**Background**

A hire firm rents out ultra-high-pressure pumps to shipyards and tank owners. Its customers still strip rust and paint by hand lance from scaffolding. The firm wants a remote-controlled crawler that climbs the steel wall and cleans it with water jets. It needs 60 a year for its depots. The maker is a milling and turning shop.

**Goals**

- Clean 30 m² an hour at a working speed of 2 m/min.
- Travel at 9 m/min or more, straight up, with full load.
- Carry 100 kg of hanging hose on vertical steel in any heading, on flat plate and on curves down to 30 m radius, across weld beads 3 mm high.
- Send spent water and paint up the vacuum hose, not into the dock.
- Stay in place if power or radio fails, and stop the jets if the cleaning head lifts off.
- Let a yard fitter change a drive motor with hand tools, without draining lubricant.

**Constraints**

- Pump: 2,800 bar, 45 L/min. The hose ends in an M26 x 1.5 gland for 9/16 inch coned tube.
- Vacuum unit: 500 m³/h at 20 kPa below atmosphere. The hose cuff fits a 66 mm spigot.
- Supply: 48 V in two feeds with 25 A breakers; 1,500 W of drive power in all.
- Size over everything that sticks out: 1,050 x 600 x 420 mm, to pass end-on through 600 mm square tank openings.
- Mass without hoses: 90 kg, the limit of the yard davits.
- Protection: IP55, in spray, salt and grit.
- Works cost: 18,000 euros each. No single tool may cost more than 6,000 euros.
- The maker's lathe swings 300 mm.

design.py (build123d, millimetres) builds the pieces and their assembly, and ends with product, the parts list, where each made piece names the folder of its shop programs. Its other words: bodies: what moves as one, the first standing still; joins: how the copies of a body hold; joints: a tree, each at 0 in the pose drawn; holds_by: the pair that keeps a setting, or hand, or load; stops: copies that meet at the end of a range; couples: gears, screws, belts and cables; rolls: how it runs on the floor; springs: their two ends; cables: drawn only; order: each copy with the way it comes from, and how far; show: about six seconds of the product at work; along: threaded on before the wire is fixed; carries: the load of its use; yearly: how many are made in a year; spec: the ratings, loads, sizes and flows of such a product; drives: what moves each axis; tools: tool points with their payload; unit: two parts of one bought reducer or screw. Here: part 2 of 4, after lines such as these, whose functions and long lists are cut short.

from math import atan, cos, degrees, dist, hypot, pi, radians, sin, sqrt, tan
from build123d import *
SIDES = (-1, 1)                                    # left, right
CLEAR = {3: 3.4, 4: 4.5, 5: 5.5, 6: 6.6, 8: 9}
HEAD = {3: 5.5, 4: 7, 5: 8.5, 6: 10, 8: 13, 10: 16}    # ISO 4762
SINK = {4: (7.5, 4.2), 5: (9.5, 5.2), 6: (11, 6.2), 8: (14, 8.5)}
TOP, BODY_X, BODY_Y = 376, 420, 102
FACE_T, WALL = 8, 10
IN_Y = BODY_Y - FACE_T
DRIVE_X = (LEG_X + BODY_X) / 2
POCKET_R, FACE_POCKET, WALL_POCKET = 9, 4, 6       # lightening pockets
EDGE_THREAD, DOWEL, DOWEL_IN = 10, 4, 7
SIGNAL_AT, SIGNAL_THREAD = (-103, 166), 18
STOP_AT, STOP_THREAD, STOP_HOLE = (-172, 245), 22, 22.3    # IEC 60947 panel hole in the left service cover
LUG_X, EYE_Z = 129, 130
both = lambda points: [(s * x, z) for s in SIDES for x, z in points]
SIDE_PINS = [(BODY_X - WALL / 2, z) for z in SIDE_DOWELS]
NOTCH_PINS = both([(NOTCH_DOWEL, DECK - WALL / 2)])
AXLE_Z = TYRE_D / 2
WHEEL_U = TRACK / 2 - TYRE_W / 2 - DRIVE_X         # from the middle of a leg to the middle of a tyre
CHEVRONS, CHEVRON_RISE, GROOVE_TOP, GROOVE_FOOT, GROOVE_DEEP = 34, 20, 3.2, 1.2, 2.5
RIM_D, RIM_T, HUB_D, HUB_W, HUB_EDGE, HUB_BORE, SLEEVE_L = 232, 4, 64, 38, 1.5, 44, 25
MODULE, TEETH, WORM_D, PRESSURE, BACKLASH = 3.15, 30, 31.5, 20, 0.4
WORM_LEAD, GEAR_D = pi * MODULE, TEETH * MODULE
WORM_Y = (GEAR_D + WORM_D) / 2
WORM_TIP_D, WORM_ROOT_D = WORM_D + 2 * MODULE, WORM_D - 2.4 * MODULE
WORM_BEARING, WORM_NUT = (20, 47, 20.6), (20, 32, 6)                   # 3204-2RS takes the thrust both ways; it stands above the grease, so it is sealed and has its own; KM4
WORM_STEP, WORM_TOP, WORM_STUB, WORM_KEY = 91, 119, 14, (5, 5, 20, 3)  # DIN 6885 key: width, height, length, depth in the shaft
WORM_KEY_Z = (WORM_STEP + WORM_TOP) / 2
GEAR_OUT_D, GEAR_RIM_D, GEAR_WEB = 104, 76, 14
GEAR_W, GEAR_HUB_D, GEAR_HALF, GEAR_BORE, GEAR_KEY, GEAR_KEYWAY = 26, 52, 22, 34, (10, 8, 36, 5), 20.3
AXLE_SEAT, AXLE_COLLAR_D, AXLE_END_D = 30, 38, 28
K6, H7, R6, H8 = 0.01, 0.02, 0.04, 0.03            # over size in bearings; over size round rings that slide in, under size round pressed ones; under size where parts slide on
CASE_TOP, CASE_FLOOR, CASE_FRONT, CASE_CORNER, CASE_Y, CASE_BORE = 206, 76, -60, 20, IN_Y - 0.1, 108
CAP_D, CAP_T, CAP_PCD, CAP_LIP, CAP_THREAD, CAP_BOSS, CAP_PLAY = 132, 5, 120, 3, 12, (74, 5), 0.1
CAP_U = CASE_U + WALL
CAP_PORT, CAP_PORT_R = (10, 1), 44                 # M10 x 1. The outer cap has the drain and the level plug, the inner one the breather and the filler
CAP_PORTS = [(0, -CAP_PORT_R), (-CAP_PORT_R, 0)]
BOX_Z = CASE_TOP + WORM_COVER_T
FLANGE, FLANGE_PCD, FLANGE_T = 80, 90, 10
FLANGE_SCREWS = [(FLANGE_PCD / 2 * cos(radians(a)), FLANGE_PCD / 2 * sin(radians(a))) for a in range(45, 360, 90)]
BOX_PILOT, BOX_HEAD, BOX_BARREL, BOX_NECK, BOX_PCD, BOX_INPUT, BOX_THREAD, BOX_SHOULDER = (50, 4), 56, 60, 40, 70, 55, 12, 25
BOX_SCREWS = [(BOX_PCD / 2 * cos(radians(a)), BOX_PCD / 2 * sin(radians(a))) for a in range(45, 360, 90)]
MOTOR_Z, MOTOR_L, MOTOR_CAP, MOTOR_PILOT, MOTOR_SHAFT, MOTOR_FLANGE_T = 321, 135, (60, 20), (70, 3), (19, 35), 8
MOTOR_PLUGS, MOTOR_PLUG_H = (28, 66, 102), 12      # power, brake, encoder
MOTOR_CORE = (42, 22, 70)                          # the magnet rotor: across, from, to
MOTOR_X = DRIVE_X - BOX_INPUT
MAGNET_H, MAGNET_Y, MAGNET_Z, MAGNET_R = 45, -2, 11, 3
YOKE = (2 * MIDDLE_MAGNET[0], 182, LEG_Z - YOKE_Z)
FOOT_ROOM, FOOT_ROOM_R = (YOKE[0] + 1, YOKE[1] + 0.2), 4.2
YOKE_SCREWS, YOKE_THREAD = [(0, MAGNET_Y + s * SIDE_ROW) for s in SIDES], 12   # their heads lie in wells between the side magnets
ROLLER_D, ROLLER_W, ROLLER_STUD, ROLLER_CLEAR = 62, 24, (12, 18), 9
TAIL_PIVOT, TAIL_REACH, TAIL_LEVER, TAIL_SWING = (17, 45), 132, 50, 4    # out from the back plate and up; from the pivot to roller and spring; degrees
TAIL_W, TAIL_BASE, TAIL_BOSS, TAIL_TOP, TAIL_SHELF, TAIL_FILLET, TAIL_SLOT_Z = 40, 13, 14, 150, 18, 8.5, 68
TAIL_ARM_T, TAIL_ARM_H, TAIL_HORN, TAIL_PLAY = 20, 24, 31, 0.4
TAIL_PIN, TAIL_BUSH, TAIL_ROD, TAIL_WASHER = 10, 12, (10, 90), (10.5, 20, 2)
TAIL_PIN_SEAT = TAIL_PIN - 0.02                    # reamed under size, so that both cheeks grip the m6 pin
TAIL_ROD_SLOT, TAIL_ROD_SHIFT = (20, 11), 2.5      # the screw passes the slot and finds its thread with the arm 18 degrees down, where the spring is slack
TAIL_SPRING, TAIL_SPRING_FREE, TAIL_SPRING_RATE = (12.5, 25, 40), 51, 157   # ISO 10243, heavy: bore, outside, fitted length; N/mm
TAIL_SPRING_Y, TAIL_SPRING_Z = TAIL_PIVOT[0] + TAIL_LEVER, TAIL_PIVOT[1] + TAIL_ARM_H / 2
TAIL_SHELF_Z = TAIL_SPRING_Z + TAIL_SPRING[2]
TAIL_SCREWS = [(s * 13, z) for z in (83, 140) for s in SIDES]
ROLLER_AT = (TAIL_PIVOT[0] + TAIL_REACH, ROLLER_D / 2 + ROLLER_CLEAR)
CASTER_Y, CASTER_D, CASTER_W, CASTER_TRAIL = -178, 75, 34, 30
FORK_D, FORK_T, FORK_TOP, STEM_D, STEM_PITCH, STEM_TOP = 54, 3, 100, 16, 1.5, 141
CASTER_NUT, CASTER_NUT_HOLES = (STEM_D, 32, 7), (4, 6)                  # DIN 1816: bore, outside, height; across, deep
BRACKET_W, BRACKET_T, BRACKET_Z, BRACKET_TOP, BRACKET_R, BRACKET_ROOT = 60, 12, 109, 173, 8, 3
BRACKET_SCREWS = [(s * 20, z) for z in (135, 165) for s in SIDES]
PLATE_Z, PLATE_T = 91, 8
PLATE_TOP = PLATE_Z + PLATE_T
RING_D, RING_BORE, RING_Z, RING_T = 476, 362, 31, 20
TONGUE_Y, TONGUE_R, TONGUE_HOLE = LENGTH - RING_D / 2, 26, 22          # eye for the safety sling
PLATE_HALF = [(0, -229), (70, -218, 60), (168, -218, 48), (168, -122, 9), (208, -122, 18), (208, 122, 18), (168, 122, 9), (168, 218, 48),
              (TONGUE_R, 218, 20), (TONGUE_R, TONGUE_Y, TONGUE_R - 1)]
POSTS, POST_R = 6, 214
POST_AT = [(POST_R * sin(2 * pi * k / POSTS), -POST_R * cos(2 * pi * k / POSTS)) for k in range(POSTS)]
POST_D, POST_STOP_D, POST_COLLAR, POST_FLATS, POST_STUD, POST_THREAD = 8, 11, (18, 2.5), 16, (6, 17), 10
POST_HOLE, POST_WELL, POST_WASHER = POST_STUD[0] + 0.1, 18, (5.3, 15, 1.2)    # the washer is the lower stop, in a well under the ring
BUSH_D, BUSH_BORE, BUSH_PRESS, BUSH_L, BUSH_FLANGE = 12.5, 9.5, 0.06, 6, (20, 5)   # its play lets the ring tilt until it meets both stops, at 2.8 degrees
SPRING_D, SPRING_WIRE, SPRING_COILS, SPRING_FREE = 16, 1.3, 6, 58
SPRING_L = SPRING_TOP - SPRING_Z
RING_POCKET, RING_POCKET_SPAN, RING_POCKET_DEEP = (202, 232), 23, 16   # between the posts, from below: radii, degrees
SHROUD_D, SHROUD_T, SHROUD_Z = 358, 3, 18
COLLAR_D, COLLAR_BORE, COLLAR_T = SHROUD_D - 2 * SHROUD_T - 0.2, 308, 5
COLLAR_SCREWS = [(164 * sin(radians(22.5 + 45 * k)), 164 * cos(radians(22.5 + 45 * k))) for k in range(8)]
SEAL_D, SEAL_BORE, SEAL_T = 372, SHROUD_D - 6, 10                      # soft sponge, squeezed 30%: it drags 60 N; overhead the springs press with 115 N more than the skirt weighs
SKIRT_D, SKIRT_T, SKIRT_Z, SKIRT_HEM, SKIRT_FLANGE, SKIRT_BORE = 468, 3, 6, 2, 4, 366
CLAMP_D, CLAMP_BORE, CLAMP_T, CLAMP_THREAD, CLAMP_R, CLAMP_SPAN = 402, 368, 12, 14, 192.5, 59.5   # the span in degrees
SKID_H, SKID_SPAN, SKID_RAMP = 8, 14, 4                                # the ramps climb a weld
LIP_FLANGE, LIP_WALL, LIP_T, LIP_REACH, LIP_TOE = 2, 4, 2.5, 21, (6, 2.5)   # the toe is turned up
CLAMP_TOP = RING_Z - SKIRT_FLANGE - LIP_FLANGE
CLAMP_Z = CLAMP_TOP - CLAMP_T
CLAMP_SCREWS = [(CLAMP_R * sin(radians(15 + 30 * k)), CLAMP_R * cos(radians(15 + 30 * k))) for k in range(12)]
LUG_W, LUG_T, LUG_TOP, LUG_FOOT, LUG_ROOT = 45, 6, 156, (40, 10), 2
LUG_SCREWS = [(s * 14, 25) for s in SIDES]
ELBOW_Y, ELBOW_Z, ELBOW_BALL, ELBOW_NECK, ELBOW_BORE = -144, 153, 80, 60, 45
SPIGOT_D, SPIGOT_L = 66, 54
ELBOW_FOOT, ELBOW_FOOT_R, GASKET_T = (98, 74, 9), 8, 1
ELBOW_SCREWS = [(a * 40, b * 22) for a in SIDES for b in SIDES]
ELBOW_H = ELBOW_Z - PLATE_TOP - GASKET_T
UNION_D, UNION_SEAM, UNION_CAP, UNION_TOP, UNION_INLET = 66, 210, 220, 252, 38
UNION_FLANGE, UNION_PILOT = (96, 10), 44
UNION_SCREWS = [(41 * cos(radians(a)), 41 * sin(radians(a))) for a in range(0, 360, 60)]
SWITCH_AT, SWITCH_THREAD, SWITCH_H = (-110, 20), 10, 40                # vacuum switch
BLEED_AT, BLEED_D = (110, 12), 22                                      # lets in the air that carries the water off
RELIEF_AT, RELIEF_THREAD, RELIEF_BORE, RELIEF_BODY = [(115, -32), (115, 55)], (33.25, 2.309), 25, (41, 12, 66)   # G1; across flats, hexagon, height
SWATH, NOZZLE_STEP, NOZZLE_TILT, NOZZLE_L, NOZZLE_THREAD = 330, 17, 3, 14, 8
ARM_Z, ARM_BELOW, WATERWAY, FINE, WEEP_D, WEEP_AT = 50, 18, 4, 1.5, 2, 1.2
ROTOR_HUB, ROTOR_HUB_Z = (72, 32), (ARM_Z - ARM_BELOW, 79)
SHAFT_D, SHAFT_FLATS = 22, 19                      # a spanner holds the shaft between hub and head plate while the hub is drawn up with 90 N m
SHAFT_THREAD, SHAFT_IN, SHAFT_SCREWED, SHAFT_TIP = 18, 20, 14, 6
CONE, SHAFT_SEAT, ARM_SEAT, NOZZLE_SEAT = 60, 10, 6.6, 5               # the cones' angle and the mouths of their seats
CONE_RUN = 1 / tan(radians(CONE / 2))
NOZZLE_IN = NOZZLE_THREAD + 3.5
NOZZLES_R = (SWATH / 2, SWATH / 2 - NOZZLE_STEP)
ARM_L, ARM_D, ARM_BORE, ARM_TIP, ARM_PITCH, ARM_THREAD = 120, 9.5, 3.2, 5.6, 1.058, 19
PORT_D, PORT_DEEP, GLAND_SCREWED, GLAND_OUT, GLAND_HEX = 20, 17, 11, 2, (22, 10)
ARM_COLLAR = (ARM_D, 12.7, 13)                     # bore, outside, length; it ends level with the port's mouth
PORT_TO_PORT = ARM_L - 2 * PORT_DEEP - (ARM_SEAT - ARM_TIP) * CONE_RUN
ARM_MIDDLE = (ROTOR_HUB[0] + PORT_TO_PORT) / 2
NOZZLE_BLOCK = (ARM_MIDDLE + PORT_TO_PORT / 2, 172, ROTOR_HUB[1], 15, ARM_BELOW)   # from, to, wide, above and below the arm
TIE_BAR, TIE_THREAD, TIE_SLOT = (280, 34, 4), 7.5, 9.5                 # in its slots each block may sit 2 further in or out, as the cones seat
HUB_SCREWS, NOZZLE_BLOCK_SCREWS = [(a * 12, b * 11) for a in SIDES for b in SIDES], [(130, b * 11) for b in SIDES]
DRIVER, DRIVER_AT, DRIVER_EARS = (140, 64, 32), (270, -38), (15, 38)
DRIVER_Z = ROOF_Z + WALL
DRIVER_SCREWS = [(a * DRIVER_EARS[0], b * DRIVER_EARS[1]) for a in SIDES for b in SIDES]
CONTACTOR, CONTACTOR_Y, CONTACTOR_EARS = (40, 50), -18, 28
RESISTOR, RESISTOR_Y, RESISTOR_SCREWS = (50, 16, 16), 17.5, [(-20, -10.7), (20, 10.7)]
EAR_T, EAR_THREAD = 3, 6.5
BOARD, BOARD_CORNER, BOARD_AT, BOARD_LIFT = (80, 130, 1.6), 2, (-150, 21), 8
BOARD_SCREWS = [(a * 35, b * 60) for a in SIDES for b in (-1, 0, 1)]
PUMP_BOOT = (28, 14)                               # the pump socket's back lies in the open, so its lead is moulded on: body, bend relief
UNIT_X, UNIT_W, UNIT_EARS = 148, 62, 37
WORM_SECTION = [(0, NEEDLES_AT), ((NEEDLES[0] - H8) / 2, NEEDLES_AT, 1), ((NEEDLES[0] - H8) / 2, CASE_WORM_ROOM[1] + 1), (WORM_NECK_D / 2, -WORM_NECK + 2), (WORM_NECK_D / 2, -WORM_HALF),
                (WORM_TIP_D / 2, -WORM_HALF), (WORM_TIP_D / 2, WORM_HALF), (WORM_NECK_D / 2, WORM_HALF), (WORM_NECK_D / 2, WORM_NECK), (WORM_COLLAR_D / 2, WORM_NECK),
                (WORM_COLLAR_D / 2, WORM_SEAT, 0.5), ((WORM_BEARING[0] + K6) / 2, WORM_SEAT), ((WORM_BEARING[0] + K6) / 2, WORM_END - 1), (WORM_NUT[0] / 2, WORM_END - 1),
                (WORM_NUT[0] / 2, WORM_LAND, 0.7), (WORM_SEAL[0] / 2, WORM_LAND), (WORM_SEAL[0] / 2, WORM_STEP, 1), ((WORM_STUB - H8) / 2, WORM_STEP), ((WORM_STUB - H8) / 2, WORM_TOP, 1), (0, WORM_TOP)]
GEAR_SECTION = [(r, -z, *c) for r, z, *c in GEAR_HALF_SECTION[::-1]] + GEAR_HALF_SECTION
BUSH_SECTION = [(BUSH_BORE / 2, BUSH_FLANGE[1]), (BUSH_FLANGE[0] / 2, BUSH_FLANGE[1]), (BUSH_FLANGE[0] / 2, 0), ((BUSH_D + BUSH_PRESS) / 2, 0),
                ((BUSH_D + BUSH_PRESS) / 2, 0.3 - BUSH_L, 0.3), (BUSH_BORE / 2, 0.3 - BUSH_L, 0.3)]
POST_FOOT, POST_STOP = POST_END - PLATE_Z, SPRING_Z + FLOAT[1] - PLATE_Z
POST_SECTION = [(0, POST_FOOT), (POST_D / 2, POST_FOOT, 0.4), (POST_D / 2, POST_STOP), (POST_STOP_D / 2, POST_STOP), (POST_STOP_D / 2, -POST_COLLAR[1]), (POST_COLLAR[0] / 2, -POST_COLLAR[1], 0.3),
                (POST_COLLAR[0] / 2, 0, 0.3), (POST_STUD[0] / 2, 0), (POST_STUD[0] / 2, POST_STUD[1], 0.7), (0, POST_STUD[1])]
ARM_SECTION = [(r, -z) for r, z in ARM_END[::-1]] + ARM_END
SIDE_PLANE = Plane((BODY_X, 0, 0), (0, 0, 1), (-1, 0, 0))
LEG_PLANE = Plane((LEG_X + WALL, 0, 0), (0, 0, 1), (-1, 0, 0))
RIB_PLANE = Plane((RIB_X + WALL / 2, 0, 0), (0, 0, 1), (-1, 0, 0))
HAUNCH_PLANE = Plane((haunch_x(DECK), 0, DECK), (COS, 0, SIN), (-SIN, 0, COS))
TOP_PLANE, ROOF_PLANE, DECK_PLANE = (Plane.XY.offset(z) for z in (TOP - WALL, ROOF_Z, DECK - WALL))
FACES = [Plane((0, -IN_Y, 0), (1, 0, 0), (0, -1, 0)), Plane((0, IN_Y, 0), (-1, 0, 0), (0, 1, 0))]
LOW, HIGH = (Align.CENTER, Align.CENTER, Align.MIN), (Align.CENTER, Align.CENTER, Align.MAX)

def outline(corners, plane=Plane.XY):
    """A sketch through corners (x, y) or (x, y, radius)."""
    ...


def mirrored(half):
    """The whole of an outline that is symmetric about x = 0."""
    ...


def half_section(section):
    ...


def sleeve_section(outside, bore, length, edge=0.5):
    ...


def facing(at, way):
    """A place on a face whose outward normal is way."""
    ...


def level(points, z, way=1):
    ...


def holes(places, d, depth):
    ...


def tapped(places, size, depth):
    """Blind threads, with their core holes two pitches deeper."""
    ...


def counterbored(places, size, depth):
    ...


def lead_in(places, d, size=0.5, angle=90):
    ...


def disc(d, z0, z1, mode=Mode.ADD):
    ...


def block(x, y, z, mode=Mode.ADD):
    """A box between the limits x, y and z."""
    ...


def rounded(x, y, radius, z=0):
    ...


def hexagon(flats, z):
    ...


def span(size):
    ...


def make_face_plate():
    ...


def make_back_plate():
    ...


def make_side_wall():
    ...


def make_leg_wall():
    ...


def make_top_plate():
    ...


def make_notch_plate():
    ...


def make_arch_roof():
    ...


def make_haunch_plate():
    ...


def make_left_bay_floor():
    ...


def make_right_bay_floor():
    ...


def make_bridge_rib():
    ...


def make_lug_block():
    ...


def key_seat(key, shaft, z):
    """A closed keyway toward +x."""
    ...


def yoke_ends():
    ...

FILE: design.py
def make_yoke():
    wide, long, thick = YOKE
    with BuildPart() as part:
        extrude(rounded(span(wide), span(long), FOOT_ROOM_R + 1), thick)
        holes(level(YOKE_SCREWS, thick), CLEAR[8], thick)
        tapped(yoke_ends(), 4, EDGE_THREAD + 1)
    return part.part


def make_caster_bracket():
    """Origin on the face plate, level with the shelf's underside."""
    high, out = BRACKET_TOP - BRACKET_Z, CASTER_Y + BODY_Y
    with BuildPart() as part:
        with BuildSketch():
            Rectangle(BRACKET_W, -out, align=(Align.CENTER, Align.MAX))
            with Locations((0, out)):
                Circle(BRACKET_W / 2)
        extrude(amount=BRACKET_T)
        extrude(outline(mirrored([(BRACKET_W / 2, 0), (BRACKET_W / 2, high, BRACKET_R)]), Plane.XZ), BRACKET_T)
        fillet(part.edges().filter_by(Axis.X).sort_by_distance((0, -BRACKET_T, BRACKET_T))[0], BRACKET_ROOT)
        counterbored([facing((u, -BRACKET_T, z - BRACKET_Z), (0, -1, 0)) for u, z in BRACKET_SCREWS], 6, BRACKET_T)
        holes(level([(0, out)], BRACKET_T), STEM_D, BRACKET_T)
    return part.part


def tail_bracket_outline():
    """Seen from the side: x out from the back plate, y up."""
    (x, z), end, top = TAIL_PIVOT, TAIL_SPRING_Y + TAIL_SPRING[1] / 2 + 2, TAIL_SHELF_Z + TAIL_SHELF
    return [(0, z - TAIL_BOSS, 2), (x + TAIL_BOSS, z - TAIL_BOSS, TAIL_BOSS - 1), (x + TAIL_BOSS, z + TAIL_BOSS, TAIL_FILLET), (TAIL_BASE, z + TAIL_BOSS, TAIL_FILLET),
            (TAIL_BASE, TAIL_SHELF_Z, TAIL_FILLET), (end, TAIL_SHELF_Z, 2), (end, top, 2), (TAIL_BASE, top, TAIL_FILLET), (TAIL_BASE, TAIL_TOP, 2), (0, TAIL_TOP)]


def tail_bracket_holes():
    return [facing((0, z, u), (-1, 0, 0)) for u, z in TAIL_SCREWS]


def tail_rod_at(z):
    return [facing((TAIL_SPRING_Y, z, 0), (0, 1, 0))]


def make_tail_bracket():
    with BuildPart() as part:
        extrude(outline(tail_bracket_outline()), TAIL_W / 2, both=True)
        block((0, 2 * TAIL_PIVOT[0]), (0, TAIL_SLOT_Z), span(TAIL_ARM_T + TAIL_PLAY), Mode.SUBTRACT)
        holes(level([TAIL_PIVOT], TAIL_W / 2), TAIL_PIN_SEAT, TAIL_W)
        holes(tail_bracket_holes(), CLEAR[6], TAIL_BASE)
        holes(tail_rod_at(TAIL_SHELF_Z + TAIL_SHELF), TAIL_ROD[0], TAIL_SHELF)
    return part.part


def tail_arm_outline():
    """As the bracket's. The horn above the pivot lies flat on the bracket at the end of the swing."""
    (x, z), (far, low), r, swing = TAIL_PIVOT, ROLLER_AT, TAIL_ARM_H / 2, radians(TAIL_SWING)
    horn = lambda up: (x + (TAIL_BASE - x + up * sin(swing)) / cos(swing), z + up)
    tip, seat_end = horn(TAIL_HORN), TAIL_SPRING_Y + TAIL_SPRING[1]
    return [(x - r, z - r, r - 1), (seat_end, z - r, 30), (far - r, low - r, 30), (far + r, low - r, 8), (far + r, low + r, 8), (far - r, low + r, 30), (seat_end, z + r, 30),
            (x + 2 * r, z + r, 10), (tip[0] + 6, tip[1], 2), tip, (*horn(TAIL_HORN / 2), 10), (x - r, z + r / 2, 10)]


def make_tail_arm():
    with BuildPart() as part:
        extrude(outline(tail_arm_outline()), TAIL_ARM_T / 2, both=True)
        holes(level([TAIL_PIVOT], TAIL_ARM_T / 2), TAIL_BUSH, TAIL_ARM_T)
        holes(level([ROLLER_AT], TAIL_ARM_T / 2), ROLLER_STUD[0], TAIL_ARM_T)
        with BuildSketch(Plane((TAIL_SPRING_Y + TAIL_ROD_SHIFT, TAIL_PIVOT[1], 0), (1, 0, 0), (0, 1, 0))):
            SlotOverall(*TAIL_ROD_SLOT)
        extrude(amount=TAIL_ARM_H, both=True, mode=Mode.SUBTRACT)
    return part.part


# ---- Blasting head
def lug_holes():
    return [(a * LUG_X + x, b * (BODY_Y + y)) for a in SIDES for b in SIDES for x, y in LUG_SCREWS]


def make_head_plate():
    with BuildPart() as part:
        extrude(outline(mirrored(PLATE_HALF)), PLATE_T)
        for points, d in ((POST_AT, POST_HOLE), ([(0, 0)], UNION_PILOT + 0.1), (UNION_SCREWS, 6), ([(0, ELBOW_Y)], ELBOW_BORE), ([(x, ELBOW_Y + y) for x, y in ELBOW_SCREWS], 5),
                          (lug_holes(), 5), (COLLAR_SCREWS, 5), ([SWITCH_AT], SWITCH_THREAD), ([BLEED_AT], BLEED_D), (RELIEF_AT, RELIEF_THREAD[0]),
                          ([(0, TONGUE_Y - TONGUE_R)], TONGUE_HOLE)):
            holes(level(points, PLATE_T), d, PLATE_T)
        lead_in(level([(0, 0)], PLATE_T), UNION_PILOT + 0.1)
    return part.part


def make_lug():
    """Origin where the face plate meets the head plate."""
    high, (long, thick) = LUG_TOP - PLATE_TOP, LUG_FOOT
    with BuildPart() as part:
        with BuildSketch(Plane.XZ):
            Rectangle(LUG_W, high - LUG_W / 2, align=(Align.CENTER, Align.MIN))
            with Locations((0, high - LUG_W / 2)):
                Circle(LUG_W / 2)
        extrude(amount=LUG_T)
        block(span(LUG_W), (-long, 0), (0, thick))
        fillet(part.edges().filter_by(Axis.X).sort_by_distance((0, -LUG_T, thick))[0], LUG_ROOT)
        holes([facing((0, -LUG_T, EYE_Z - PLATE_TOP), (0, -1, 0))], CLEAR[8], LUG_T)
        counterbored(level([(x, -y) for x, y in LUG_SCREWS], thick), 5, thick)
    return part.part


def make_shroud():
    with BuildPart() as part:
        disc(SHROUD_D, 0, PLATE_Z - SHROUD_Z)
        disc(SHROUD_D - 2 * SHROUD_T, 0, PLATE_Z - SHROUD_Z, Mode.SUBTRACT)
    return part.part


def shroud_collar_outline():
    with BuildSketch() as sketch:
        Circle(COLLAR_D / 2)
        Circle(COLLAR_BORE / 2, mode=Mode.SUBTRACT)
        with Locations((0, ELBOW_Y)):
            Circle(ELBOW_BORE / 2 + 1, mode=Mode.SUBTRACT)
        with Locations(*COLLAR_SCREWS):
            Circle(CLEAR[5] / 2, mode=Mode.SUBTRACT)
    return sketch.sketch


def make_shroud_collar():
    with BuildPart() as part:
        extrude(shroud_collar_outline(), COLLAR_T)
    return part.part


def ring_pocket():
    """The one at +x."""
    inner, outer = RING_POCKET
    with BuildSketch() as sketch:
        Circle(outer)
        Circle(inner, mode=Mode.SUBTRACT)
        Polygon((0, 0), *[(RING_D, s * RING_D * tan(radians(RING_POCKET_SPAN / 2))) for s in SIDES], align=None, mode=Mode.INTERSECT)
        fillet(sketch.vertices(), POCKET_R)
    return sketch.sketch


def make_floating_ring():
    with BuildPart() as pocket:
        extrude(ring_pocket(), RING_POCKET_DEEP)
    with BuildPart() as part:
        revolve(half_section([(RING_BORE / 2, SEAL_T), (SEAL_D / 2, SEAL_T), (SEAL_D / 2, 0), (RING_D / 2, 0), (RING_D / 2, RING_T), (RING_BORE / 2, RING_T, 1)]), Axis.Z)
        holes(level(POST_AT, RING_T), BUSH_D, RING_T)
        holes(level(POST_AT, 0, -1), POST_WELL, RING_T - BUSH_L)
        with PolarLocations(0, POSTS):
            add(pocket.part, mode=Mode.SUBTRACT)
        tapped(level(CLAMP_SCREWS, 0, -1), 5, CLAMP_THREAD)
    return part.part


def make_float_seal():
    with BuildPart() as part:
        disc(SEAL_D, 0, SEAL_T)
        disc(SEAL_BORE, 0, SEAL_T, Mode.SUBTRACT)
    return part.part


def make_skirt():
    outside, inside, under = SKIRT_D / 2, SKIRT_D / 2 - SKIRT_T, RING_Z - SKIRT_FLANGE
    with BuildPart() as part:
        revolve(outline([(inside, SKIRT_Z), (outside, SKIRT_Z, SKIRT_HEM), (outside, RING_Z), (SKIRT_BORE / 2, RING_Z), (SKIRT_BORE / 2, under), (inside, under, 1.5)], Plane.XZ), Axis.Z)
        holes(level(CLAMP_SCREWS, RING_Z), CLEAR[5], SKIRT_FLANGE)
        holes(level(POST_AT, RING_Z), POST_WELL, SKIRT_FLANGE)
    return part.part

def lip_section():
    """From the flange down the clamps' backs and out to the toe, and back along the top."""
    back, top, heel, (out, up) = CLAMP_D / 2, CLAMP_TOP + LIP_FLANGE, CLAMP_D / 2 + LIP_REACH, LIP_TOE
    return [(SKIRT_BORE / 2, CLAMP_TOP), (back, CLAMP_TOP), (back, CLAMP_Z, 2), (heel - 1, 0), (heel + 1, 0), (heel + out, up), (heel + out, up + LIP_T),
            (heel, LIP_T, 3), (back + LIP_WALL, CLAMP_Z + LIP_T, 2), (back + LIP_WALL, top), (SKIRT_BORE / 2, top)]


def make_skirt_lip():
    with BuildPart() as part:
        revolve(outline(lip_section(), Plane.XZ), Axis.Z)
        holes(level(CLAMP_SCREWS, CLAMP_TOP + LIP_FLANGE), CLEAR[5], LIP_FLANGE)
    return part.part


def clamp_outline():
    """The one at +y."""
    with BuildSketch() as sketch:
        Circle(CLAMP_D / 2)
        Circle(CLAMP_BORE / 2, mode=Mode.SUBTRACT)
        Polygon((0, 0), *[(s * CLAMP_D * tan(radians(CLAMP_SPAN / 2)), CLAMP_D) for s in SIDES[::-1]], align=None, mode=Mode.INTERSECT)
    return sketch.sketch


def skid_outline():
    with BuildSketch() as sketch:
        SlotArc(Edge.make_circle(CLAMP_R, start_angle=90 - SKID_SPAN / 2, end_angle=90 + SKID_SPAN / 2), (CLAMP_D - CLAMP_BORE) / 2 - 1)
    return sketch.sketch


def clamp_holes():
    return [CLAMP_SCREWS[0], CLAMP_SCREWS[-1]]


def make_skirt_clamp():
    """z = 0 on its underside, from which the skid stands out."""
    with BuildPart() as part:
        extrude(skid_outline(), SKID_H, dir=(0, 0, -1))
        chamfer(part.edges().group_by(Axis.Z)[0], SKID_RAMP)
        extrude(clamp_outline(), CLAMP_T, dir=(0, 0, 1))
        counterbored(level(clamp_holes(), 0, -1), 5, CLAMP_T)
    return part.part


def make_guide_post():
    """z = 0 under the head plate."""
    with BuildPart() as part:
        revolve(half_section(POST_SECTION), Axis.Z)
        tapped(level([(0, 0)], POST_FOOT, -1), 5, POST_THREAD + 1)
        for s in SIDES:
            block(span(POST_COLLAR[0]), (s * POST_FLATS / 2, s * POST_COLLAR[0]), (-POST_COLLAR[1], 0), Mode.SUBTRACT)
    return part.part


def make_post_bush():
    with BuildPart() as part:
        revolve(half_section(BUSH_SECTION), Axis.Z)
    return part.part


def make_post_spring():
    with BuildPart() as part:
        disc(SPRING_D, 0, SPRING_L)
        disc(SPRING_D - 2 * SPRING_WIRE, 0, SPRING_L, Mode.SUBTRACT)
    return part.part


def elbow_body(stock=0):
    """Origin in the middle of the ball; the spigot points to -y. stock stays under the foot."""
    wide, long, thick = ELBOW_FOOT
    with BuildPart() as part:
        Sphere(ELBOW_BALL / 2, rotation=(90, 0, 0))
        split(bisect_by=Plane((0, long / 2, 0), z_dir=(0, -1, 0)))  # flat for the riser
        disc(ELBOW_NECK, -ELBOW_H, 0)
        with Locations(facing((0, 0, 0), (0, -1, 0))):
            Cylinder(SPIGOT_D / 2, SPIGOT_L, align=LOW)
        fillet(part.edges().group_by(Axis.Y)[0], 2)
        extrude(rounded(span(wide), span(long), ELBOW_FOOT_R, -ELBOW_H - stock), thick + stock)
        fillet([edge for edge in part.edges().filter_by(GeomType.CIRCLE) if edge.radius == ELBOW_NECK / 2 and abs(edge.arc_center.Z + ELBOW_H - thick) < 0.01], 3)
    return part.part


def elbow_passages(beyond=0):
    """The two bores, mitred where they meet."""
    r = ELBOW_BORE / 2
    bores = []
    for way, long, keep in (((0, -1, 0), SPIGOT_L, Keep.TOP), ((0, 0, -1), ELBOW_H, Keep.BOTTOM)):
        with BuildPart() as bore:
            with Locations(facing(Vector(way) * -2 * r, way)):
                Cylinder(r, long + 2 * r + beyond, align=LOW)
            split(bisect_by=Plane((0, 0, 0), z_dir=(0, -1, 1)), keep=keep)
        bores.append(bore.part)
    return bores


def make_vacuum_elbow():
    body, bores = elbow_body(), elbow_passages(1)
    with BuildPart() as part:
        add(body)
        add(bores, mode=Mode.SUBTRACT)
        holes(level(ELBOW_SCREWS, ELBOW_FOOT[2] - ELBOW_H), CLEAR[5], ELBOW_FOOT[2])
        holes(level(ELBOW_SCREWS, ELBOW_FOOT[2] - ELBOW_H), *SINK[5])
    return part.part


def make_elbow_gasket():
    with BuildPart() as part:
        extrude(rounded(span(ELBOW_FOOT[0]), span(ELBOW_FOOT[1]), ELBOW_FOOT_R), GASKET_T)
        holes(level([(0, 0)], GASKET_T), ELBOW_BORE, GASKET_T)
        holes(level(ELBOW_SCREWS, GASKET_T), CLEAR[5], GASKET_T)
    return part.part


# ---- Jet rotor. Hub and blocks are of 17-4PH, aged to H1075
def cone_seats(places, d, depth):
    with Locations(*places), Locations((0, 0, -depth)):
        Cone(0, d / 2, d / 2 * CONE_RUN, align=HIGH, mode=Mode.SUBTRACT)


def pressure_port(place, size, pitch, depth, seat):
    holes([place], size - pitch, depth)
    holes([place], size, depth - 1.5 * pitch)
    cone_seats([place], seat, depth)


def weep_holes(points):
    """From the side at -y, between a cone and its thread."""
    return [facing((x, -ROTOR_HUB[1] / 2, z), (0, -1, 0)) for x, z in points]


def hub_weeps():
    return weep_holes([(0, ROTOR_HUB_Z[1] - ARM_Z - SHAFT_IN + WEEP_AT)] + both([(ROTOR_HUB[0] / 2 - PORT_DEEP + WEEP_AT, 0)]))


def block_weeps():
    return weep_holes([(NOZZLE_BLOCK[0] + PORT_DEEP - WEEP_AT, 0)] + [(r, NOZZLE_IN - ARM_BELOW - WEEP_AT) for r in NOZZLES_R])


def make_rotor_hub():
    """Origin where the arms' axis meets the spin axis."""
    (long, wide), top = ROTOR_HUB, ROTOR_HUB_Z[1] - ARM_Z
    with BuildPart() as part:
        block(span(long), span(wide), (-ARM_BELOW, top))
        mouth = facing((0, 0, top), (0, 0, 1))
        pressure_port(mouth, SHAFT_THREAD, FINE, SHAFT_IN, SHAFT_SEAT)
        holes([mouth], WATERWAY, top)
        for s in SIDES:
            port = facing((s * long / 2, 0, 0), (s, 0, 0))
            pressure_port(port, PORT_D, FINE, PORT_DEEP, ARM_SEAT)
            holes([port], WATERWAY, long / 2)
        holes(hub_weeps(), WEEP_D, wide / 2 - WATERWAY)
        tapped(level(HUB_SCREWS, -ARM_BELOW, -1), 5, TIE_THREAD)
    return part.part


def make_nozzle_block():
    start, end, wide, above, below = NOZZLE_BLOCK
    with BuildPart() as part:
        block((start, end), span(wide), (-below, above))
        port = facing((start, 0, 0), (-1, 0, 0))
        pressure_port(port, PORT_D, FINE, PORT_DEEP, ARM_SEAT)
        holes([port], WATERWAY, NOZZLES_R[0] + 2 - start)
        for r in NOZZLES_R:
            seat = Rot(X=-NOZZLE_TILT) * facing((r, 0, -below - 1), (0, 0, -1))
            pressure_port(seat, NOZZLE_THREAD, 1, NOZZLE_IN + 1, NOZZLE_SEAT)
            holes([seat], 3, below + 1)
        holes(block_weeps(), WEEP_D, wide / 2 - 3)
        tapped(level(NOZZLE_BLOCK_SCREWS, -below, -1), 5, TIE_THREAD)
    return part.part


def make_tie_bar():
    long, wide, thick = TIE_BAR
    with BuildPart() as part:
        extrude(rounded(span(long), span(wide), 4), thick)
        holes(level(HUB_SCREWS, thick), CLEAR[5], thick)
        with BuildSketch(), Locations(*both(NOZZLE_BLOCK_SCREWS)):
            SlotOverall(TIE_SLOT, CLEAR[5])
        extrude(amount=thick, mode=Mode.SUBTRACT)
    return part.part


def make_control_board():
    with BuildPart() as part:
        extrude(rounded(span(BOARD[0]), span(BOARD[1]), BOARD_CORNER), BOARD[2])
        holes(level(BOARD_SCREWS, BOARD[2]), 3.2, BOARD[2])
    return part.part


# ---- Bought parts
def make_screw(size, length):
    with BuildPart() as part:
        revolve(half_section([(0, -length), (size / 2, -length, 0.1 * size), (size / 2, 0), (HEAD[size] / 2, 0), (HEAD[size] / 2, size, 0.1 * size), (0, size)]), Axis.Z)
        extrude(hexagon({3: 2.5, 4: 3, 5: 4, 6: 5, 8: 6, 10: 8}[size], size), -0.55 * size, mode=Mode.SUBTRACT)
    return part.part


def make_nut(size, flats, high):
    with BuildPart() as part:
        extrude(hexagon(flats, 0), high)
        revolve(half_section([(size / 2, 0), (0.6 * flats, 0, 0.1 * flats), (0.6 * flats, high, 0.1 * flats), (size / 2, high)]), Axis.Z, mode=Mode.INTERSECT)
    return part.part


def make_lock_nut():
    size, flats, high = NUT_6
    with BuildPart() as part:
        add(make_nut(*NUT_6))
        revolve(half_section([(size / 2, high), (0.47 * flats, high), (0.47 * flats, 1.35 * high, 0.7), (size / 2, 1.35 * high)]), Axis.Z)
    return part.part


def make_ring(bore, outside, wide, edge=0.3):
    with BuildPart() as part:
        revolve(half_section(sleeve_section(outside, bore, wide, edge)), Axis.Z)
    return part.part


def make_inner_ring(bearing):
    bore, outside, wide = bearing
    with BuildPart() as part:
        add(make_ring(bore, bore + 0.32 * (outside - bore), wide))
        with Locations((0, 0, wide / 2)):
            Torus((bore + outside) / 4, 0.15 * (outside - bore))
    return part.part


def make_outer_ring(bearing):
    bore, outside, wide = bearing
    with BuildPart() as part:
        add(make_ring(bore + 0.32 * (outside - bore) + 0.2, outside, wide))
        with Locations((0, 0, wide / 2)):
            Torus((bore + outside) / 4, 0.15 * (outside - bore) + 0.05, mode=Mode.SUBTRACT)
    return part.part


def make_dowel(d, long):
    with BuildPart() as part:
        revolve(half_section([(0, 0), (d / 2, 0, 0.1 * d), (d / 2, long, 0.1 * d), (0, long)]), Axis.Z)
    return part.part


def make_tube(bore, outside, long):
    with BuildPart() as part:
        disc(outside, 0, long)
        disc(bore, 0, long, Mode.SUBTRACT)
    return part.part


def make_o_ring(bore, cord):
    with BuildPart() as part:
        Torus((bore + cord) / 2, cord / 2)
    return part.part


def make_rotor_arm():
    with BuildPart() as part:
        revolve(half_section(ARM_SECTION), Axis.Z)
    return part.part


def make_arm_gland():
    """z = 0 at the port's mouth, where it bears on the collar; it is screwed in toward +z."""
    flats, high = GLAND_HEX
    with BuildPart() as part:
        extrude(hexagon(flats, -GLAND_OUT), -high)
        revolve(half_section([(0, -GLAND_OUT), (PORT_D / 2, -GLAND_OUT), (PORT_D / 2, GLAND_SCREWED, 1), (0, GLAND_SCREWED)]), Axis.Z)
        disc(ARM_COLLAR[1] + 0.2, 0, GLAND_SCREWED, Mode.SUBTRACT)
        disc(ARM_D + 0.2, -GLAND_OUT - high, 0, Mode.SUBTRACT)
    return part.part


def make_roller_stud():
    """z = 0 on the arm's side."""
    (d, long), top = ROLLER_STUD, ROLLER_W + 3
    with BuildPart() as part:
        revolve(half_section([(0, -long), (d / 2, -long, 1), (d / 2, 0), (11, 0), (11, 2.9), (7.5, 2.9), (7.5, top + 0.1), (11, top + 0.1), (11, top + 3, 1), (0, top + 3)]), Axis.Z)
        extrude(hexagon(6, top + 3), -6, mode=Mode.SUBTRACT)
    return part.part


def make_roller():
    with BuildPart() as part:
        revolve(outline([(7.55, 3), (ROLLER_D / 2, 3, 8), (ROLLER_D / 2, ROLLER_W + 3, 8), (7.55, ROLLER_W + 3)], Plane.XZ), Axis.Z)
    return part.part


def make_key(key):
    with BuildPart() as part:
        with BuildSketch(Plane((0, 0, 0), (0, 0, 1), (1, 0, 0))):
            SlotOverall(key[2], key[0])
        extrude(amount=key[1])
    return part.part


def make_expansion_sleeve():
    """As tightened: its cones press into hub and axle."""
    with BuildPart() as part:
        disc(HUB_BORE + H8, 0, SLEEVE_L)
        disc(AXLE_END_D - 2 * H8, 0, SLEEVE_L, Mode.SUBTRACT)
        with Locations((0, 0, SLEEVE_L)), PolarLocations((HUB_BORE + AXLE_END_D) / 4, 8):
            Cylinder(HEAD[4] / 2, 4, align=LOW)
    return part.part


def make_worm():
    root, out = WORM_ROOT_D / 2, WORM_TIP_D / 2 + 0.3
    half_gap = lambda r: WORM_LEAD / 4 + (r - WORM_D / 2) * tan(radians(PRESSURE))
    with BuildPart() as turn:
        with BuildLine():
            Helix(WORM_LEAD, WORM_LEAD, WORM_D / 2)
        sweep(outline([(root, -half_gap(root)), (out, -half_gap(out)), (out, half_gap(out)), (root, half_gap(root))], Plane.XZ), is_frenet=True)
    with BuildPart() as part:
        revolve(half_section(WORM_SECTION), Axis.Z)
        for k in range(-3, 3):
            with Locations((0, 0, k * WORM_LEAD)):
                add(turn.part, mode=Mode.SUBTRACT)
        key_seat(WORM_KEY, WORM_STUB, WORM_KEY_Z)
    return part.part


def tooth_gap(z):
    """What the worm's thread sweeps out of the wheel at +x, z off the middle plane, as the two roll together."""
    root = WORM_Y - sqrt((WORM_D / 2 + 1.2 * MODULE) ** 2 - z ** 2)
    thread_flank = lambda x, s: s * (WORM_LEAD / 4 + BACKLASH / 2 - (hypot(x, z) - WORM_D / 2) * tan(radians(PRESSURE))) + WORM_LEAD * atan(z / x) / (2 * pi)

    def flank(r, s):
        heights = [root + (r - root) * k / 40 for k in range(41)]
        crossings = [(x, e * sqrt(abs(r ** 2 - x ** 2))) for x in heights for e in SIDES]
        angle = s * max(s * (atan(y / x) - (y - thread_flank(WORM_Y - x, s)) / (GEAR_D / 2)) for x, y in crossings)
        return r * cos(angle), r * sin(angle)

    flanks = [[flank(root + (GEAR_OUT_D / 2 + 0.5 - root) * part, s) for part in (0, 0.1, 0.3, 0.6, 1)] for s in SIDES]
    with BuildSketch(Plane.XY.offset(z)) as sketch:
        with BuildLine():
            for points in flanks:
                Spline(*points)
            for end in (0, -1):
                Line(flanks[0][end], flanks[1][end])
        make_face()
    return sketch.sketch


def make_worm_wheel():
    """Throat and teeth wrap round the worm."""
    with BuildPart() as gap:
        loft([tooth_gap((GEAR_W + 1) * k / 6) for k in range(-3, 4)])
    with BuildPart() as part:
        revolve(half_section(GEAR_SECTION), Axis.Z)
        Torus(WORM_Y, WORM_D / 2 - MODULE, mode=Mode.SUBTRACT)
        with PolarLocations(0, TEETH, start_angle=180 / TEETH):
            add(gap.part, mode=Mode.SUBTRACT)
        block((0, GEAR_KEYWAY), span(GEAR_KEY[0]), span(2 * GEAR_HALF), Mode.SUBTRACT)
    return part.part


def make_worm_nut():
    bore, outside, high = WORM_NUT
    with BuildPart() as part:
        revolve(half_section([(bore / 2, 0), (outside / 2 - 3, 0), (outside / 2, 2), (outside / 2, high), (bore / 2, high)]), Axis.Z)
        with PolarLocations(outside / 2, 4):
            Box(4, 4, high, align=LOW, mode=Mode.SUBTRACT)
    return part.part


def make_gearbox():
    """Origin under the output flange; the input looks to -x."""
    high = MOTOR_Z - BOX_Z
    motor = Plane((-BOX_INPUT, 0, high), (0, 1, 0), (-1, 0, 0))
    with BuildPart() as part:
        extrude(rounded(span(BOX_BARREL), span(BOX_BARREL), 4), FLANGE_T)
        disc(BOX_PILOT[0], -BOX_PILOT[1], 0)
        disc(BOX_BARREL - 1, FLANGE_T, high + BOX_HEAD / 2)
        with Locations(motor):
            Cylinder(BOX_NECK / 2, BOX_INPUT, align=HIGH)
            Box(FLANGE, FLANGE, BOX_THREAD, align=HIGH)
        holes([motor.location], MOTOR_PILOT[0], MOTOR_PILOT[1] + 0.5)
        holes([motor.location], 28.4, MOTOR_SHAFT[1] + 5)
        holes([motor.location * Pos(x, y) for x, y in FLANGE_SCREWS], 6, BOX_THREAD)
        holes(level(BOX_SCREWS, FLANGE_T), CLEAR[5], FLANGE_T)
        holes([motor.location], 14.4, BOX_INPUT)
        disc(25.4, -BOX_PILOT[1], high - BOX_SHOULDER + 0.1, Mode.SUBTRACT)
        disc(14.4, 0, high + 8, Mode.SUBTRACT)
    return part.part


def make_gearbox_input():
    start, end = MOTOR_PILOT[1] + 1.5, MOTOR_SHAFT[1] + 4.5
    with BuildPart() as part:
        revolve(half_section([(MOTOR_SHAFT[0] / 2, start, 0.5), (14, start, 0.5), (14, end), (7, end), (7, BOX_INPUT - 7.2), (2, BOX_INPUT - 2.2), (0, BOX_INPUT - 2.2), (0, end - 3), (MOTOR_SHAFT[0] / 2, end - 3)]), Axis.Z)
    return part.part


def make_gearbox_output():
    deep, top = WORM_TOP - WORM_STEP + 2, MOTOR_Z - AXLE_Z - WORM_STEP - 0.5
    with BuildPart() as part:
        revolve(half_section([(WORM_STUB / 2, 0, 0.5), (12.5, 0, 0.5), (12.5, top - BOX_SHOULDER), (7, top - BOX_SHOULDER), (7, top - 7.1), (2, top - 2.1), (0, top - 2.1),
                              (0, deep), (WORM_STUB / 2, deep)]), Axis.Z)
        block((0, WORM_STUB / 2 + 2.3), span(WORM_KEY[0]), (0, deep), Mode.SUBTRACT)
    return part.part


def make_motor():
    """Origin on the flange, shaft toward +z, plugs toward +x."""
    corner = 15.5
    with BuildPart() as part:
        extrude(rounded(span(FLANGE), span(FLANGE), 4), -MOTOR_FLANGE_T)
        disc(MOTOR_PILOT[0], 0, MOTOR_PILOT[1])
        with BuildSketch(Plane.XY.offset(-MOTOR_FLANGE_T)) as body:
            Rectangle(FLANGE, FLANGE)
            chamfer(body.vertices(), FLANGE / 2 - corner + 1)
        extrude(amount=MOTOR_FLANGE_T + MOTOR_CAP[1] - MOTOR_L)
        disc(MOTOR_CAP[0], -MOTOR_L, MOTOR_CAP[1] - MOTOR_L)
        for at, d in zip(MOTOR_PLUGS, (17, 12, 15)):
            with Locations(facing((FLANGE / 2, 0, -at), (1, 0, 0))):
                Cylinder(d / 2, MOTOR_PLUG_H, align=LOW)
        holes(level(FLANGE_SCREWS, 0), CLEAR[6], MOTOR_FLANGE_T)
        disc(MOTOR_SHAFT[0] + 0.4, -MOTOR_L + MOTOR_CAP[1], MOTOR_PILOT[1], Mode.SUBTRACT)
        disc(MOTOR_CORE[0] + 1, -MOTOR_CORE[2] - 1, 1 - MOTOR_CORE[1], Mode.SUBTRACT)
    return part.part


def make_motor_shaft():
    with BuildPart() as part:
        disc(MOTOR_CORE[0], -MOTOR_CORE[2], -MOTOR_CORE[1])
        revolve(half_section([(0, -MOTOR_L + MOTOR_CAP[1] + 0.2), (MOTOR_SHAFT[0] / 2, -MOTOR_L + MOTOR_CAP[1] + 0.2), (MOTOR_SHAFT[0] / 2, MOTOR_SHAFT[1], 1), (0, MOTOR_SHAFT[1])]), Axis.Z)
    return part.part


def make_magnet(size, glue=0.1):
    with BuildPart() as part:
        extrude(rounded(span(size[0] - glue), span(size[1] - glue), MAGNET_R), MAGNET_H)
    return part.part


def make_caster_stem():
    with BuildPart() as part:
        revolve(half_section([(0, FORK_TOP - 11), (11, FORK_TOP - 11), (11, FORK_TOP - 8.1), (6, FORK_TOP - 8.1), (6, FORK_TOP + 0.1), (14, FORK_TOP + 0.1), (14, FORK_TOP + 1),
                              (STEM_D / 2, FORK_TOP + 1), (STEM_D / 2, STEM_TOP, 1), (0, STEM_TOP)]), Axis.Z)
    return part.part


def make_caster_nut():
    (_, outside, high), (d, deep) = CASTER_NUT, CASTER_NUT_HOLES
    ring = make_ring(*CASTER_NUT, 0.5)
    with BuildPart() as part:
        add(ring)
        holes([Rot(Z=a) * facing((outside / 2, 0, high / 2), (1, 0, 0)) for a in range(45, 360, 90)], d, deep)
    return part.part


def make_caster_fork():
    """Origin on the floor under the swivel; the wheel trails toward +y."""
    r, axle, boss, crown = FORK_D / 2, CASTER_D / 2, 11, 8
    side = [(-r - 1, FORK_TOP), (-r - 1, 86), (CASTER_TRAIL - 6, axle - boss - 2, 6), (CASTER_TRAIL + boss + 2, axle - boss, 9), (r - 3, FORK_TOP - crown), (r - 3, FORK_TOP)]
    with BuildPart() as part:
        for size, top, mode in ((r, FORK_TOP - crown, Mode.ADD), (r - FORK_T, FORK_TOP - crown - FORK_T, Mode.SUBTRACT)):
            with BuildSketch():
                Circle(size)
                Rectangle(2 * size, 2 * FORK_D, align=(Align.CENTER, Align.MIN))
            extrude(amount=top, mode=mode)
        extrude(outline(side, Plane.YZ), FORK_D, both=True, mode=Mode.INTERSECT)
        revolve(outline([(0, FORK_TOP - crown), (r - 0.5, FORK_TOP - crown), (r - 0.5, FORK_TOP, 5), (0, FORK_TOP)], Plane.XZ), Axis.Z)
        disc(12.2, FORK_TOP - crown, FORK_TOP, Mode.SUBTRACT)
        disc(24, FORK_TOP - crown - FORK_T, FORK_TOP - crown, Mode.SUBTRACT)
        with Locations((0, CASTER_TRAIL, axle)):
            Cylinder(4, FORK_D, rotation=(0, 90, 0))
        for s in SIDES:
            with Locations(facing((s * r, CASTER_TRAIL, axle), (s, 0, 0))):
                Cylinder(6.5, 2, align=LOW)
    return part.part


def make_caster_wheel():
    hub = FORK_D / 2 - FORK_T - 0.3
    half = [(CASTER_D / 2, CASTER_W / 2, 11), (11, CASTER_W / 2), (11, hub), (4.1, hub)]
    with BuildPart() as part:
        revolve(outline([(r, -z, *c) for r, z, *c in half[::-1]] + half, Plane.XZ), Axis.Z)
    return part.part


def make_eye_bolt():
    with BuildPart() as part:
        revolve(half_section([(0, -25), (4, -25, 0.8), (4, 0), (10, 0), (10, 3), (6, 8), (0, 8)]), Axis.Z)
        with Locations((0, 0, 18)):
            Torus(14, 4, rotation=(90, 0, 0))
    return part.part


def make_union():
    """Origin on the head plate. The inlet takes an M26 x 1.5 gland for 9/16 inch coned tube."""
    seam, cap, top = (z - PLATE_TOP for z in (UNION_SEAM, UNION_CAP, UNION_TOP))
    r = UNION_D / 2
    with BuildPart() as part:
        revolve(half_section([(0, -PLATE_T), (UNION_PILOT / 2, -PLATE_T, 1), (UNION_PILOT / 2, 0), (UNION_FLANGE[0] / 2, 0), (UNION_FLANGE[0] / 2, UNION_FLANGE[1], 1), (r, UNION_FLANGE[1]),
                              (r, seam - 0.8), (r - 1, seam), (r + 0.5, seam + 0.8), (r + 0.5, cap, 2.5), (UNION_INLET / 2, cap), (UNION_INLET / 2, top, 1.5), (0, top)]), Axis.Z)
        with Locations((0, 0, cap + 5)), PolarLocations(UNION_INLET / 2 - 1.5, 6):
            Box(4, 20, top, align=(Align.MIN, Align.CENTER, Align.MIN), mode=Mode.SUBTRACT)
        with Locations((0, 0, cap)), PolarLocations(25.5, 6):
            Cylinder(4.25, 1.5, align=LOW)
            Cylinder(2, 4, mode=Mode.SUBTRACT)
        holes(level(UNION_SCREWS, UNION_FLANGE[1]), CLEAR[6], UNION_FLANGE[1])
        disc(26, top - 20, top, Mode.SUBTRACT)
        disc(WATERWAY, 0, top, Mode.SUBTRACT)
        disc(SHAFT_D + 0.1, -PLATE_T, seam - 20, Mode.SUBTRACT)
    return part.part


def make_union_shaft():
    hub, top = ROTOR_HUB_Z[1] - PLATE_TOP, UNION_SEAM - PLATE_TOP - 20.05
    on_cone = lambda r: (r, hub - SHAFT_IN + (r - SHAFT_SEAT / 2) * CONE_RUN)
    with BuildPart() as part:
        revolve(half_section([(WATERWAY / 2, on_cone(SHAFT_TIP / 2)[1]), on_cone(SHAFT_TIP / 2), on_cone(7.5), (7.5, hub - SHAFT_SCREWED), (SHAFT_THREAD / 2, hub - SHAFT_SCREWED, 1), (SHAFT_THREAD / 2, hub + 1),
                              (SHAFT_D / 2, hub + 1), (SHAFT_D / 2, top), (WATERWAY / 2, top)]), Axis.Z)
        for s in SIDES:
            block((s * SHAFT_FLATS / 2, s * SHAFT_D), span(SHAFT_D), (hub + 1, -PLATE_T - 0.5), Mode.SUBTRACT)
    return part.part


def make_nozzle(orifice):
    """z = 0 on the block's underside; the hexagon stands clear of it, so that the cone seats."""
    on_cone = lambda r: (r, (r - NOZZLE_SEAT / 2) * CONE_RUN - NOZZLE_IN)
    with BuildPart() as part:
        extrude(hexagon(11, 0.5), 6)
        revolve(half_section([(0, on_cone(1.75)[1]), on_cone(1.75), on_cone(3), (3, -NOZZLE_THREAD), (4, -NOZZLE_THREAD, 0.6), (4, 1), (4.5, 1), (4.5, NOZZLE_L, 2), (0, NOZZLE_L)]), Axis.Z)
        disc(2.5, -2 * NOZZLE_IN, NOZZLE_L - 3, Mode.SUBTRACT)
        disc(orifice, 0, NOZZLE_L, Mode.SUBTRACT)
    return part.part


def make_panel_socket(thread, screwed, behind):
    """Screwed in from behind a plate: z = 0 on the plate's inside, the contacts look to -z."""
    with BuildPart() as part:
        disc(thread, -screwed, behind)
        extrude(hexagon(thread + 4, 0), 4)
        disc(thread - 3, -screwed, 6, Mode.SUBTRACT)
        block(span(2), (thread / 2 - 3, thread / 2 - 1), (-screwed, 6))
    return part.part


def make_pump_socket():
    body, relief = PUMP_BOOT
    socket = make_panel_socket(SIGNAL_THREAD, FACE_T - 1, 12)
    with BuildPart() as part:
        add(socket)
        revolve(half_section([(0, 8), (10, 8), (10, body, 2), (6, body), (4, body + relief), (0, body + relief)]), Axis.Z)
    return part.part


def make_plug():
    """DIN 908, with its sealing ring."""
    with BuildPart() as part:
        revolve(half_section([(0, -8), (CAP_PORT[0] / 2, -8, 0.7), (CAP_PORT[0] / 2, 0), (7, 0), (7, 4, 0.5), (0, 4)]), Axis.Z)
        extrude(hexagon(5, 4), -5, mode=Mode.SUBTRACT)
    return part.part


def make_breather():
    with BuildPart() as part:
        revolve(half_section([(0, -8), (CAP_PORT[0] / 2, -8, 0.7), (CAP_PORT[0] / 2, 0), (6.5, 0), (6.5, 8, 1), (0, 8)]), Axis.Z)
        extrude(hexagon(14, 0), 4)
        disc(5, -8, 3, Mode.SUBTRACT)
    return part.part


def make_relief_valve():
    """Shut: air comes in by the slots under its cap."""
    (d, _), (flats, hexagon_h, high) = RELIEF_THREAD, RELIEF_BODY
    r = flats / 2 - 1
    with BuildPart() as part:
        revolve(half_section([(0, -PLATE_T), (d / 2, -PLATE_T, 1), (d / 2, 0), (r, 0), (r, high, 2), (0, high)]), Axis.Z)
        extrude(hexagon(flats, 0), hexagon_h)
        disc(RELIEF_BORE, -PLATE_T, high / 2, Mode.SUBTRACT)
        with Locations((0, 0, high - 16)), PolarLocations(r, 6):
            Box(4, 12, 16, mode=Mode.SUBTRACT)
    return part.part


def make_stop_button():
    with BuildPart() as part:
        revolve(outline([(0, -36), (10, -36), (10, -12), (STOP_THREAD / 2, -12), (STOP_THREAD / 2, 0), (15, 0), (15, 8), (9, 8), (9, 15), (20, 15), (20, 26, 6), (0, 26)], Plane.XZ), Axis.Z)
    return part.part


def make_aerial():
    with BuildPart() as part:
        revolve(outline([(0, -14), (STOP_THREAD / 2, -14), (STOP_THREAD / 2, 0), (23, 0), (22, 15, 7), (0, 15)], Plane.XZ), Axis.Z)
    return part.part


def make_vacuum_switch():
    with BuildPart() as part:
        revolve(half_section([(0, -PLATE_T), (SWITCH_THREAD / 2, -PLATE_T, 0.7), (SWITCH_THREAD / 2, 0), (10, 0), (10, SWITCH_H - 10, 2), (6, SWITCH_H - 10), (6, SWITCH_H), (0, SWITCH_H)]), Axis.Z)
        extrude(hexagon(22, 0), 8)
        disc(3, -PLATE_T, 0, Mode.SUBTRACT)
    return part.part


def make_gland(thread, flats, high, bore):
    with BuildPart() as part:
        extrude(hexagon(flats, 0), 3.5)
        revolve(half_section([(bore / 2, -8), (thread / 2, -8), (thread / 2, 0), (thread / 2 - 0.4, 0), (thread / 2 - 0.4, 5.5), (0.555 * flats, 5.5), (0.555 * flats, high - 5), (thread / 2 - 0.4, high), (bore / 2, high)]), Axis.Z)
        disc(bore, -8, high, Mode.SUBTRACT)
    return part.part


def make_driver():
    """With its keyed plugs: a row on top for the motor, one at each end for supply and control."""
    long, wide, high = DRIVER
    with BuildPart() as part:
        Box(*DRIVER, align=LOW)
        Box(2 * DRIVER_EARS[0] + 12, 2 * DRIVER_EARS[1] + 10, EAR_T, align=LOW)
        for s in SIDES:
            block((s * long / 2, s * (long / 2 + 10)), (-14, 14), (9, 23))
        for x in [0] + [s * (MOTOR_X - at - DRIVER_AT[0]) for s in SIDES for at in MOTOR_PLUGS]:
            block((x - 5, x + 5), (-wide / 2 + 6, -wide / 2 + 20), (high, high + 20))
        holes(level(DRIVER_SCREWS, EAR_T), CLEAR[4], EAR_T)
    return part.part


def make_contactor():
    d, high = CONTACTOR
    with BuildPart() as part:
        disc(d, 0, high)
        extrude(rounded(span(2 * CONTACTOR_EARS + 12), span(14), 5), EAR_T)
        block(span(32), span(20), (high, high + 6))
        holes(level([(s * CONTACTOR_EARS, 0) for s in SIDES], EAR_T), CLEAR[4], EAR_T)
    return part.part


def make_resistor():
    with BuildPart() as part:
        Box(RESISTOR[0], RESISTOR[1] - 1, RESISTOR[2], align=LOW)
        Box(RESISTOR[0], 29, EAR_T, align=LOW)
        holes(level(RESISTOR_SCREWS, EAR_T), CLEAR[3], EAR_T)
    return part.part


def make_unit(unit):
    """A potted module with two ears."""
    with BuildPart() as part:
        extrude(rounded(span(UNIT_W), span(unit[1]), 2), unit[2])
        extrude(rounded(span(2 * UNIT_EARS + 10), span(12), 4), EAR_T)
        holes(level([(s * UNIT_EARS, 0) for s in SIDES], EAR_T), CLEAR[4], EAR_T)
    return part.part

def make_board_spacer():
    with BuildPart() as part:
        extrude(hexagon(5.5, 0), BOARD_LIFT)
        disc(3, -6, 0)
        disc(3, BOARD_LIFT - 6, BOARD_LIFT, Mode.SUBTRACT)
    return part.part


# ---- Places. Where there is a left and a right copy, the left one comes first
HANDS = [Rot(Z=180), Location()]
DRIVES = [Pos(s * DRIVE_X, 0, AXLE_Z) for s in SIDES]
ALONG_X = Plane((0, 0, 0), (0, 1, 0), (1, 0, 0)).location
AXLES = [at * ALONG_X for at in DRIVES]
AXLE_ENDS = [at * end for at in AXLES for end in (Rot(X=180), Location())]
WORMS = [at * Pos(0, WORM_Y) * Rot(Z=-90) for at in DRIVES]
CAPS = [Plane((s * DRIVE_X + u * CAP_U, 0, AXLE_Z), (0, s, 0), (u, 0, 0)).location for s in SIDES for u in SIDES]
PORTS = [at * Pos(x, y, CAP_T) for at in CAPS for x, y in CAP_PORTS]
VENTS = [at for at in PORTS if at.position.Z > AXLE_Z + 1]
WORM_COVERS = [Pos(s * DRIVE_X, WORM_Y, CASE_TOP) for s in SIDES]
GEARBOXES = [Pos(s * DRIVE_X, WORM_Y, BOX_Z) * hand for s, hand in zip(SIDES, HANDS)]
MOTORS = [Plane((s * MOTOR_X, WORM_Y, MOTOR_Z), (0, -1, 0), (s, 0, 0)).location for s in SIDES]
FEET = [Pos(s * DRIVE_X, 0, 0) for s in SIDES]
TAILS = [Pos(s * DRIVE_X, BODY_Y, 0) * ALONG_X for s in SIDES]
ROLLERS = [at * Pos(*ROLLER_AT, s * TAIL_ARM_T / 2) * Rot(X=90 - 90 * s) for s, at in zip(SIDES, TAILS)]
CASTERS = [Pos(s * DRIVE_X, CASTER_Y, 0) for s in SIDES]
BRACKETS = [Pos(s * DRIVE_X, -BODY_Y, BRACKET_Z) for s in SIDES]
LUGS = [hand * Pos(s * LUG_X, -BODY_Y, PLATE_TOP) for hand in HANDS[::-1] for s in SIDES]
# The chevrons of the outer tyres point down, those of the inner ones up
TYRES = [at * Pos(Z=u * WHEEL_U) * Rot(X=0 if u == s else 180) * Rot(Z=180 / CHEVRONS * (u != s)) for s, at in zip(SIDES, AXLES) for u in SIDES]
ARMS = [Pos(Z=ARM_Z) * hand for hand in HANDS]
NOZZLE_SEATS = [at * Rot(X=-NOZZLE_TILT) for at in ARMS]
ARM_ENDS = [at * Pos(ARM_MIDDLE, 0) * Rot(Y=90 * e) * Pos(Z=PORT_TO_PORT / 2) for at in ARMS for e in SIDES]
DRIVERS = [Pos(s * DRIVER_AT[0], DRIVER_AT[1], DRIVER_Z) for s in SIDES]
CONTACTORS = [Pos(s * DRIVE_X, CONTACTOR_Y, CASE_TOP) for s in SIDES]
RESISTORS = [Pos(s * DRIVE_X, RESISTOR_Y, CASE_TOP) for s in SIDES]
POST_PLACES = [Rot(Z=360 / POSTS * k) * Pos(0, -POST_R) for k in range(POSTS)]
DOWN, TO_FRONT, TO_BACK, TO_OUT = Rot(X=180), Rot(X=90), Rot(X=-90), Rot(Y=90)
on_back = lambda y, thick: [Plane((0, y + thick * (s > 0), 0), (s, 0, 0), (0, -s, 0)).location for s in SIDES]
DOWEL_PLACES = [Pos(x, e * (IN_Y - DOWEL_IN), z) * Rot(X=-90 * e) for e, pins in ((1, both(SIDE_PINS) + NOTCH_PINS), (-1, both(SIDE_PINS[1:]))) for x, z in pins]
NUT_22, NUT_10, NUT_6 = (22, 26, 6), (10, 16, 5), (6, 10, 5.2)

if __name__ == "__main__":
    m3x6, m3x8, m4x8, m4x12, m4x16, m5x10, m5x12 = (make_screw(*size) for size in ((3, 6), (3, 8), (4, 8), (4, 12), (4, 16), (5, 10), (5, 12)))
    m5x20, m5x25, m6x16, m6x20, m6x25, m8x20 = (make_screw(*size) for size in ((5, 20), (5, 25), (6, 16), (6, 20), (6, 25), (8, 20)))
    copies = lambda piece, places: [at * piece for at in places]
    assembly = Compound(children=[
        FACES[0].location * make_face_plate(),  # Face plate-1
        FACES[1].location * make_back_plate(),  # Back plate-1
        *copies(make_side_wall(), [hand * SIDE_PLANE.location for hand in HANDS]),  # Side wall
        *copies(make_leg_wall(), [hand * LEG_PLANE.location for hand in HANDS]),  # Leg wall
        *copies(make_top_plate(), [hand * TOP_PLANE.location for hand in HANDS]),  # Top plate
        DECK_PLANE.location * make_notch_plate(),  # Notch plate-1
        *copies(make_arch_roof(), [hand * ROOF_PLANE.location for hand in HANDS]),  # Arch roof
        *copies(make_haunch_plate(), [hand * HAUNCH_PLANE.location for hand in HANDS]),  # Haunch plate
        DECK_PLANE.location * make_left_bay_floor(),  # Left bay floor-1
        DECK_PLANE.location * make_right_bay_floor(),  # Right bay floor-1
        *copies(make_bridge_rib(), [hand * RIB_PLANE.location for hand in HANDS]),  # Bridge rib
        *copies(make_lug_block(), [face.location * Pos(s * LUG_X, 0) for face in FACES for s in SIDES]),  # Lug block
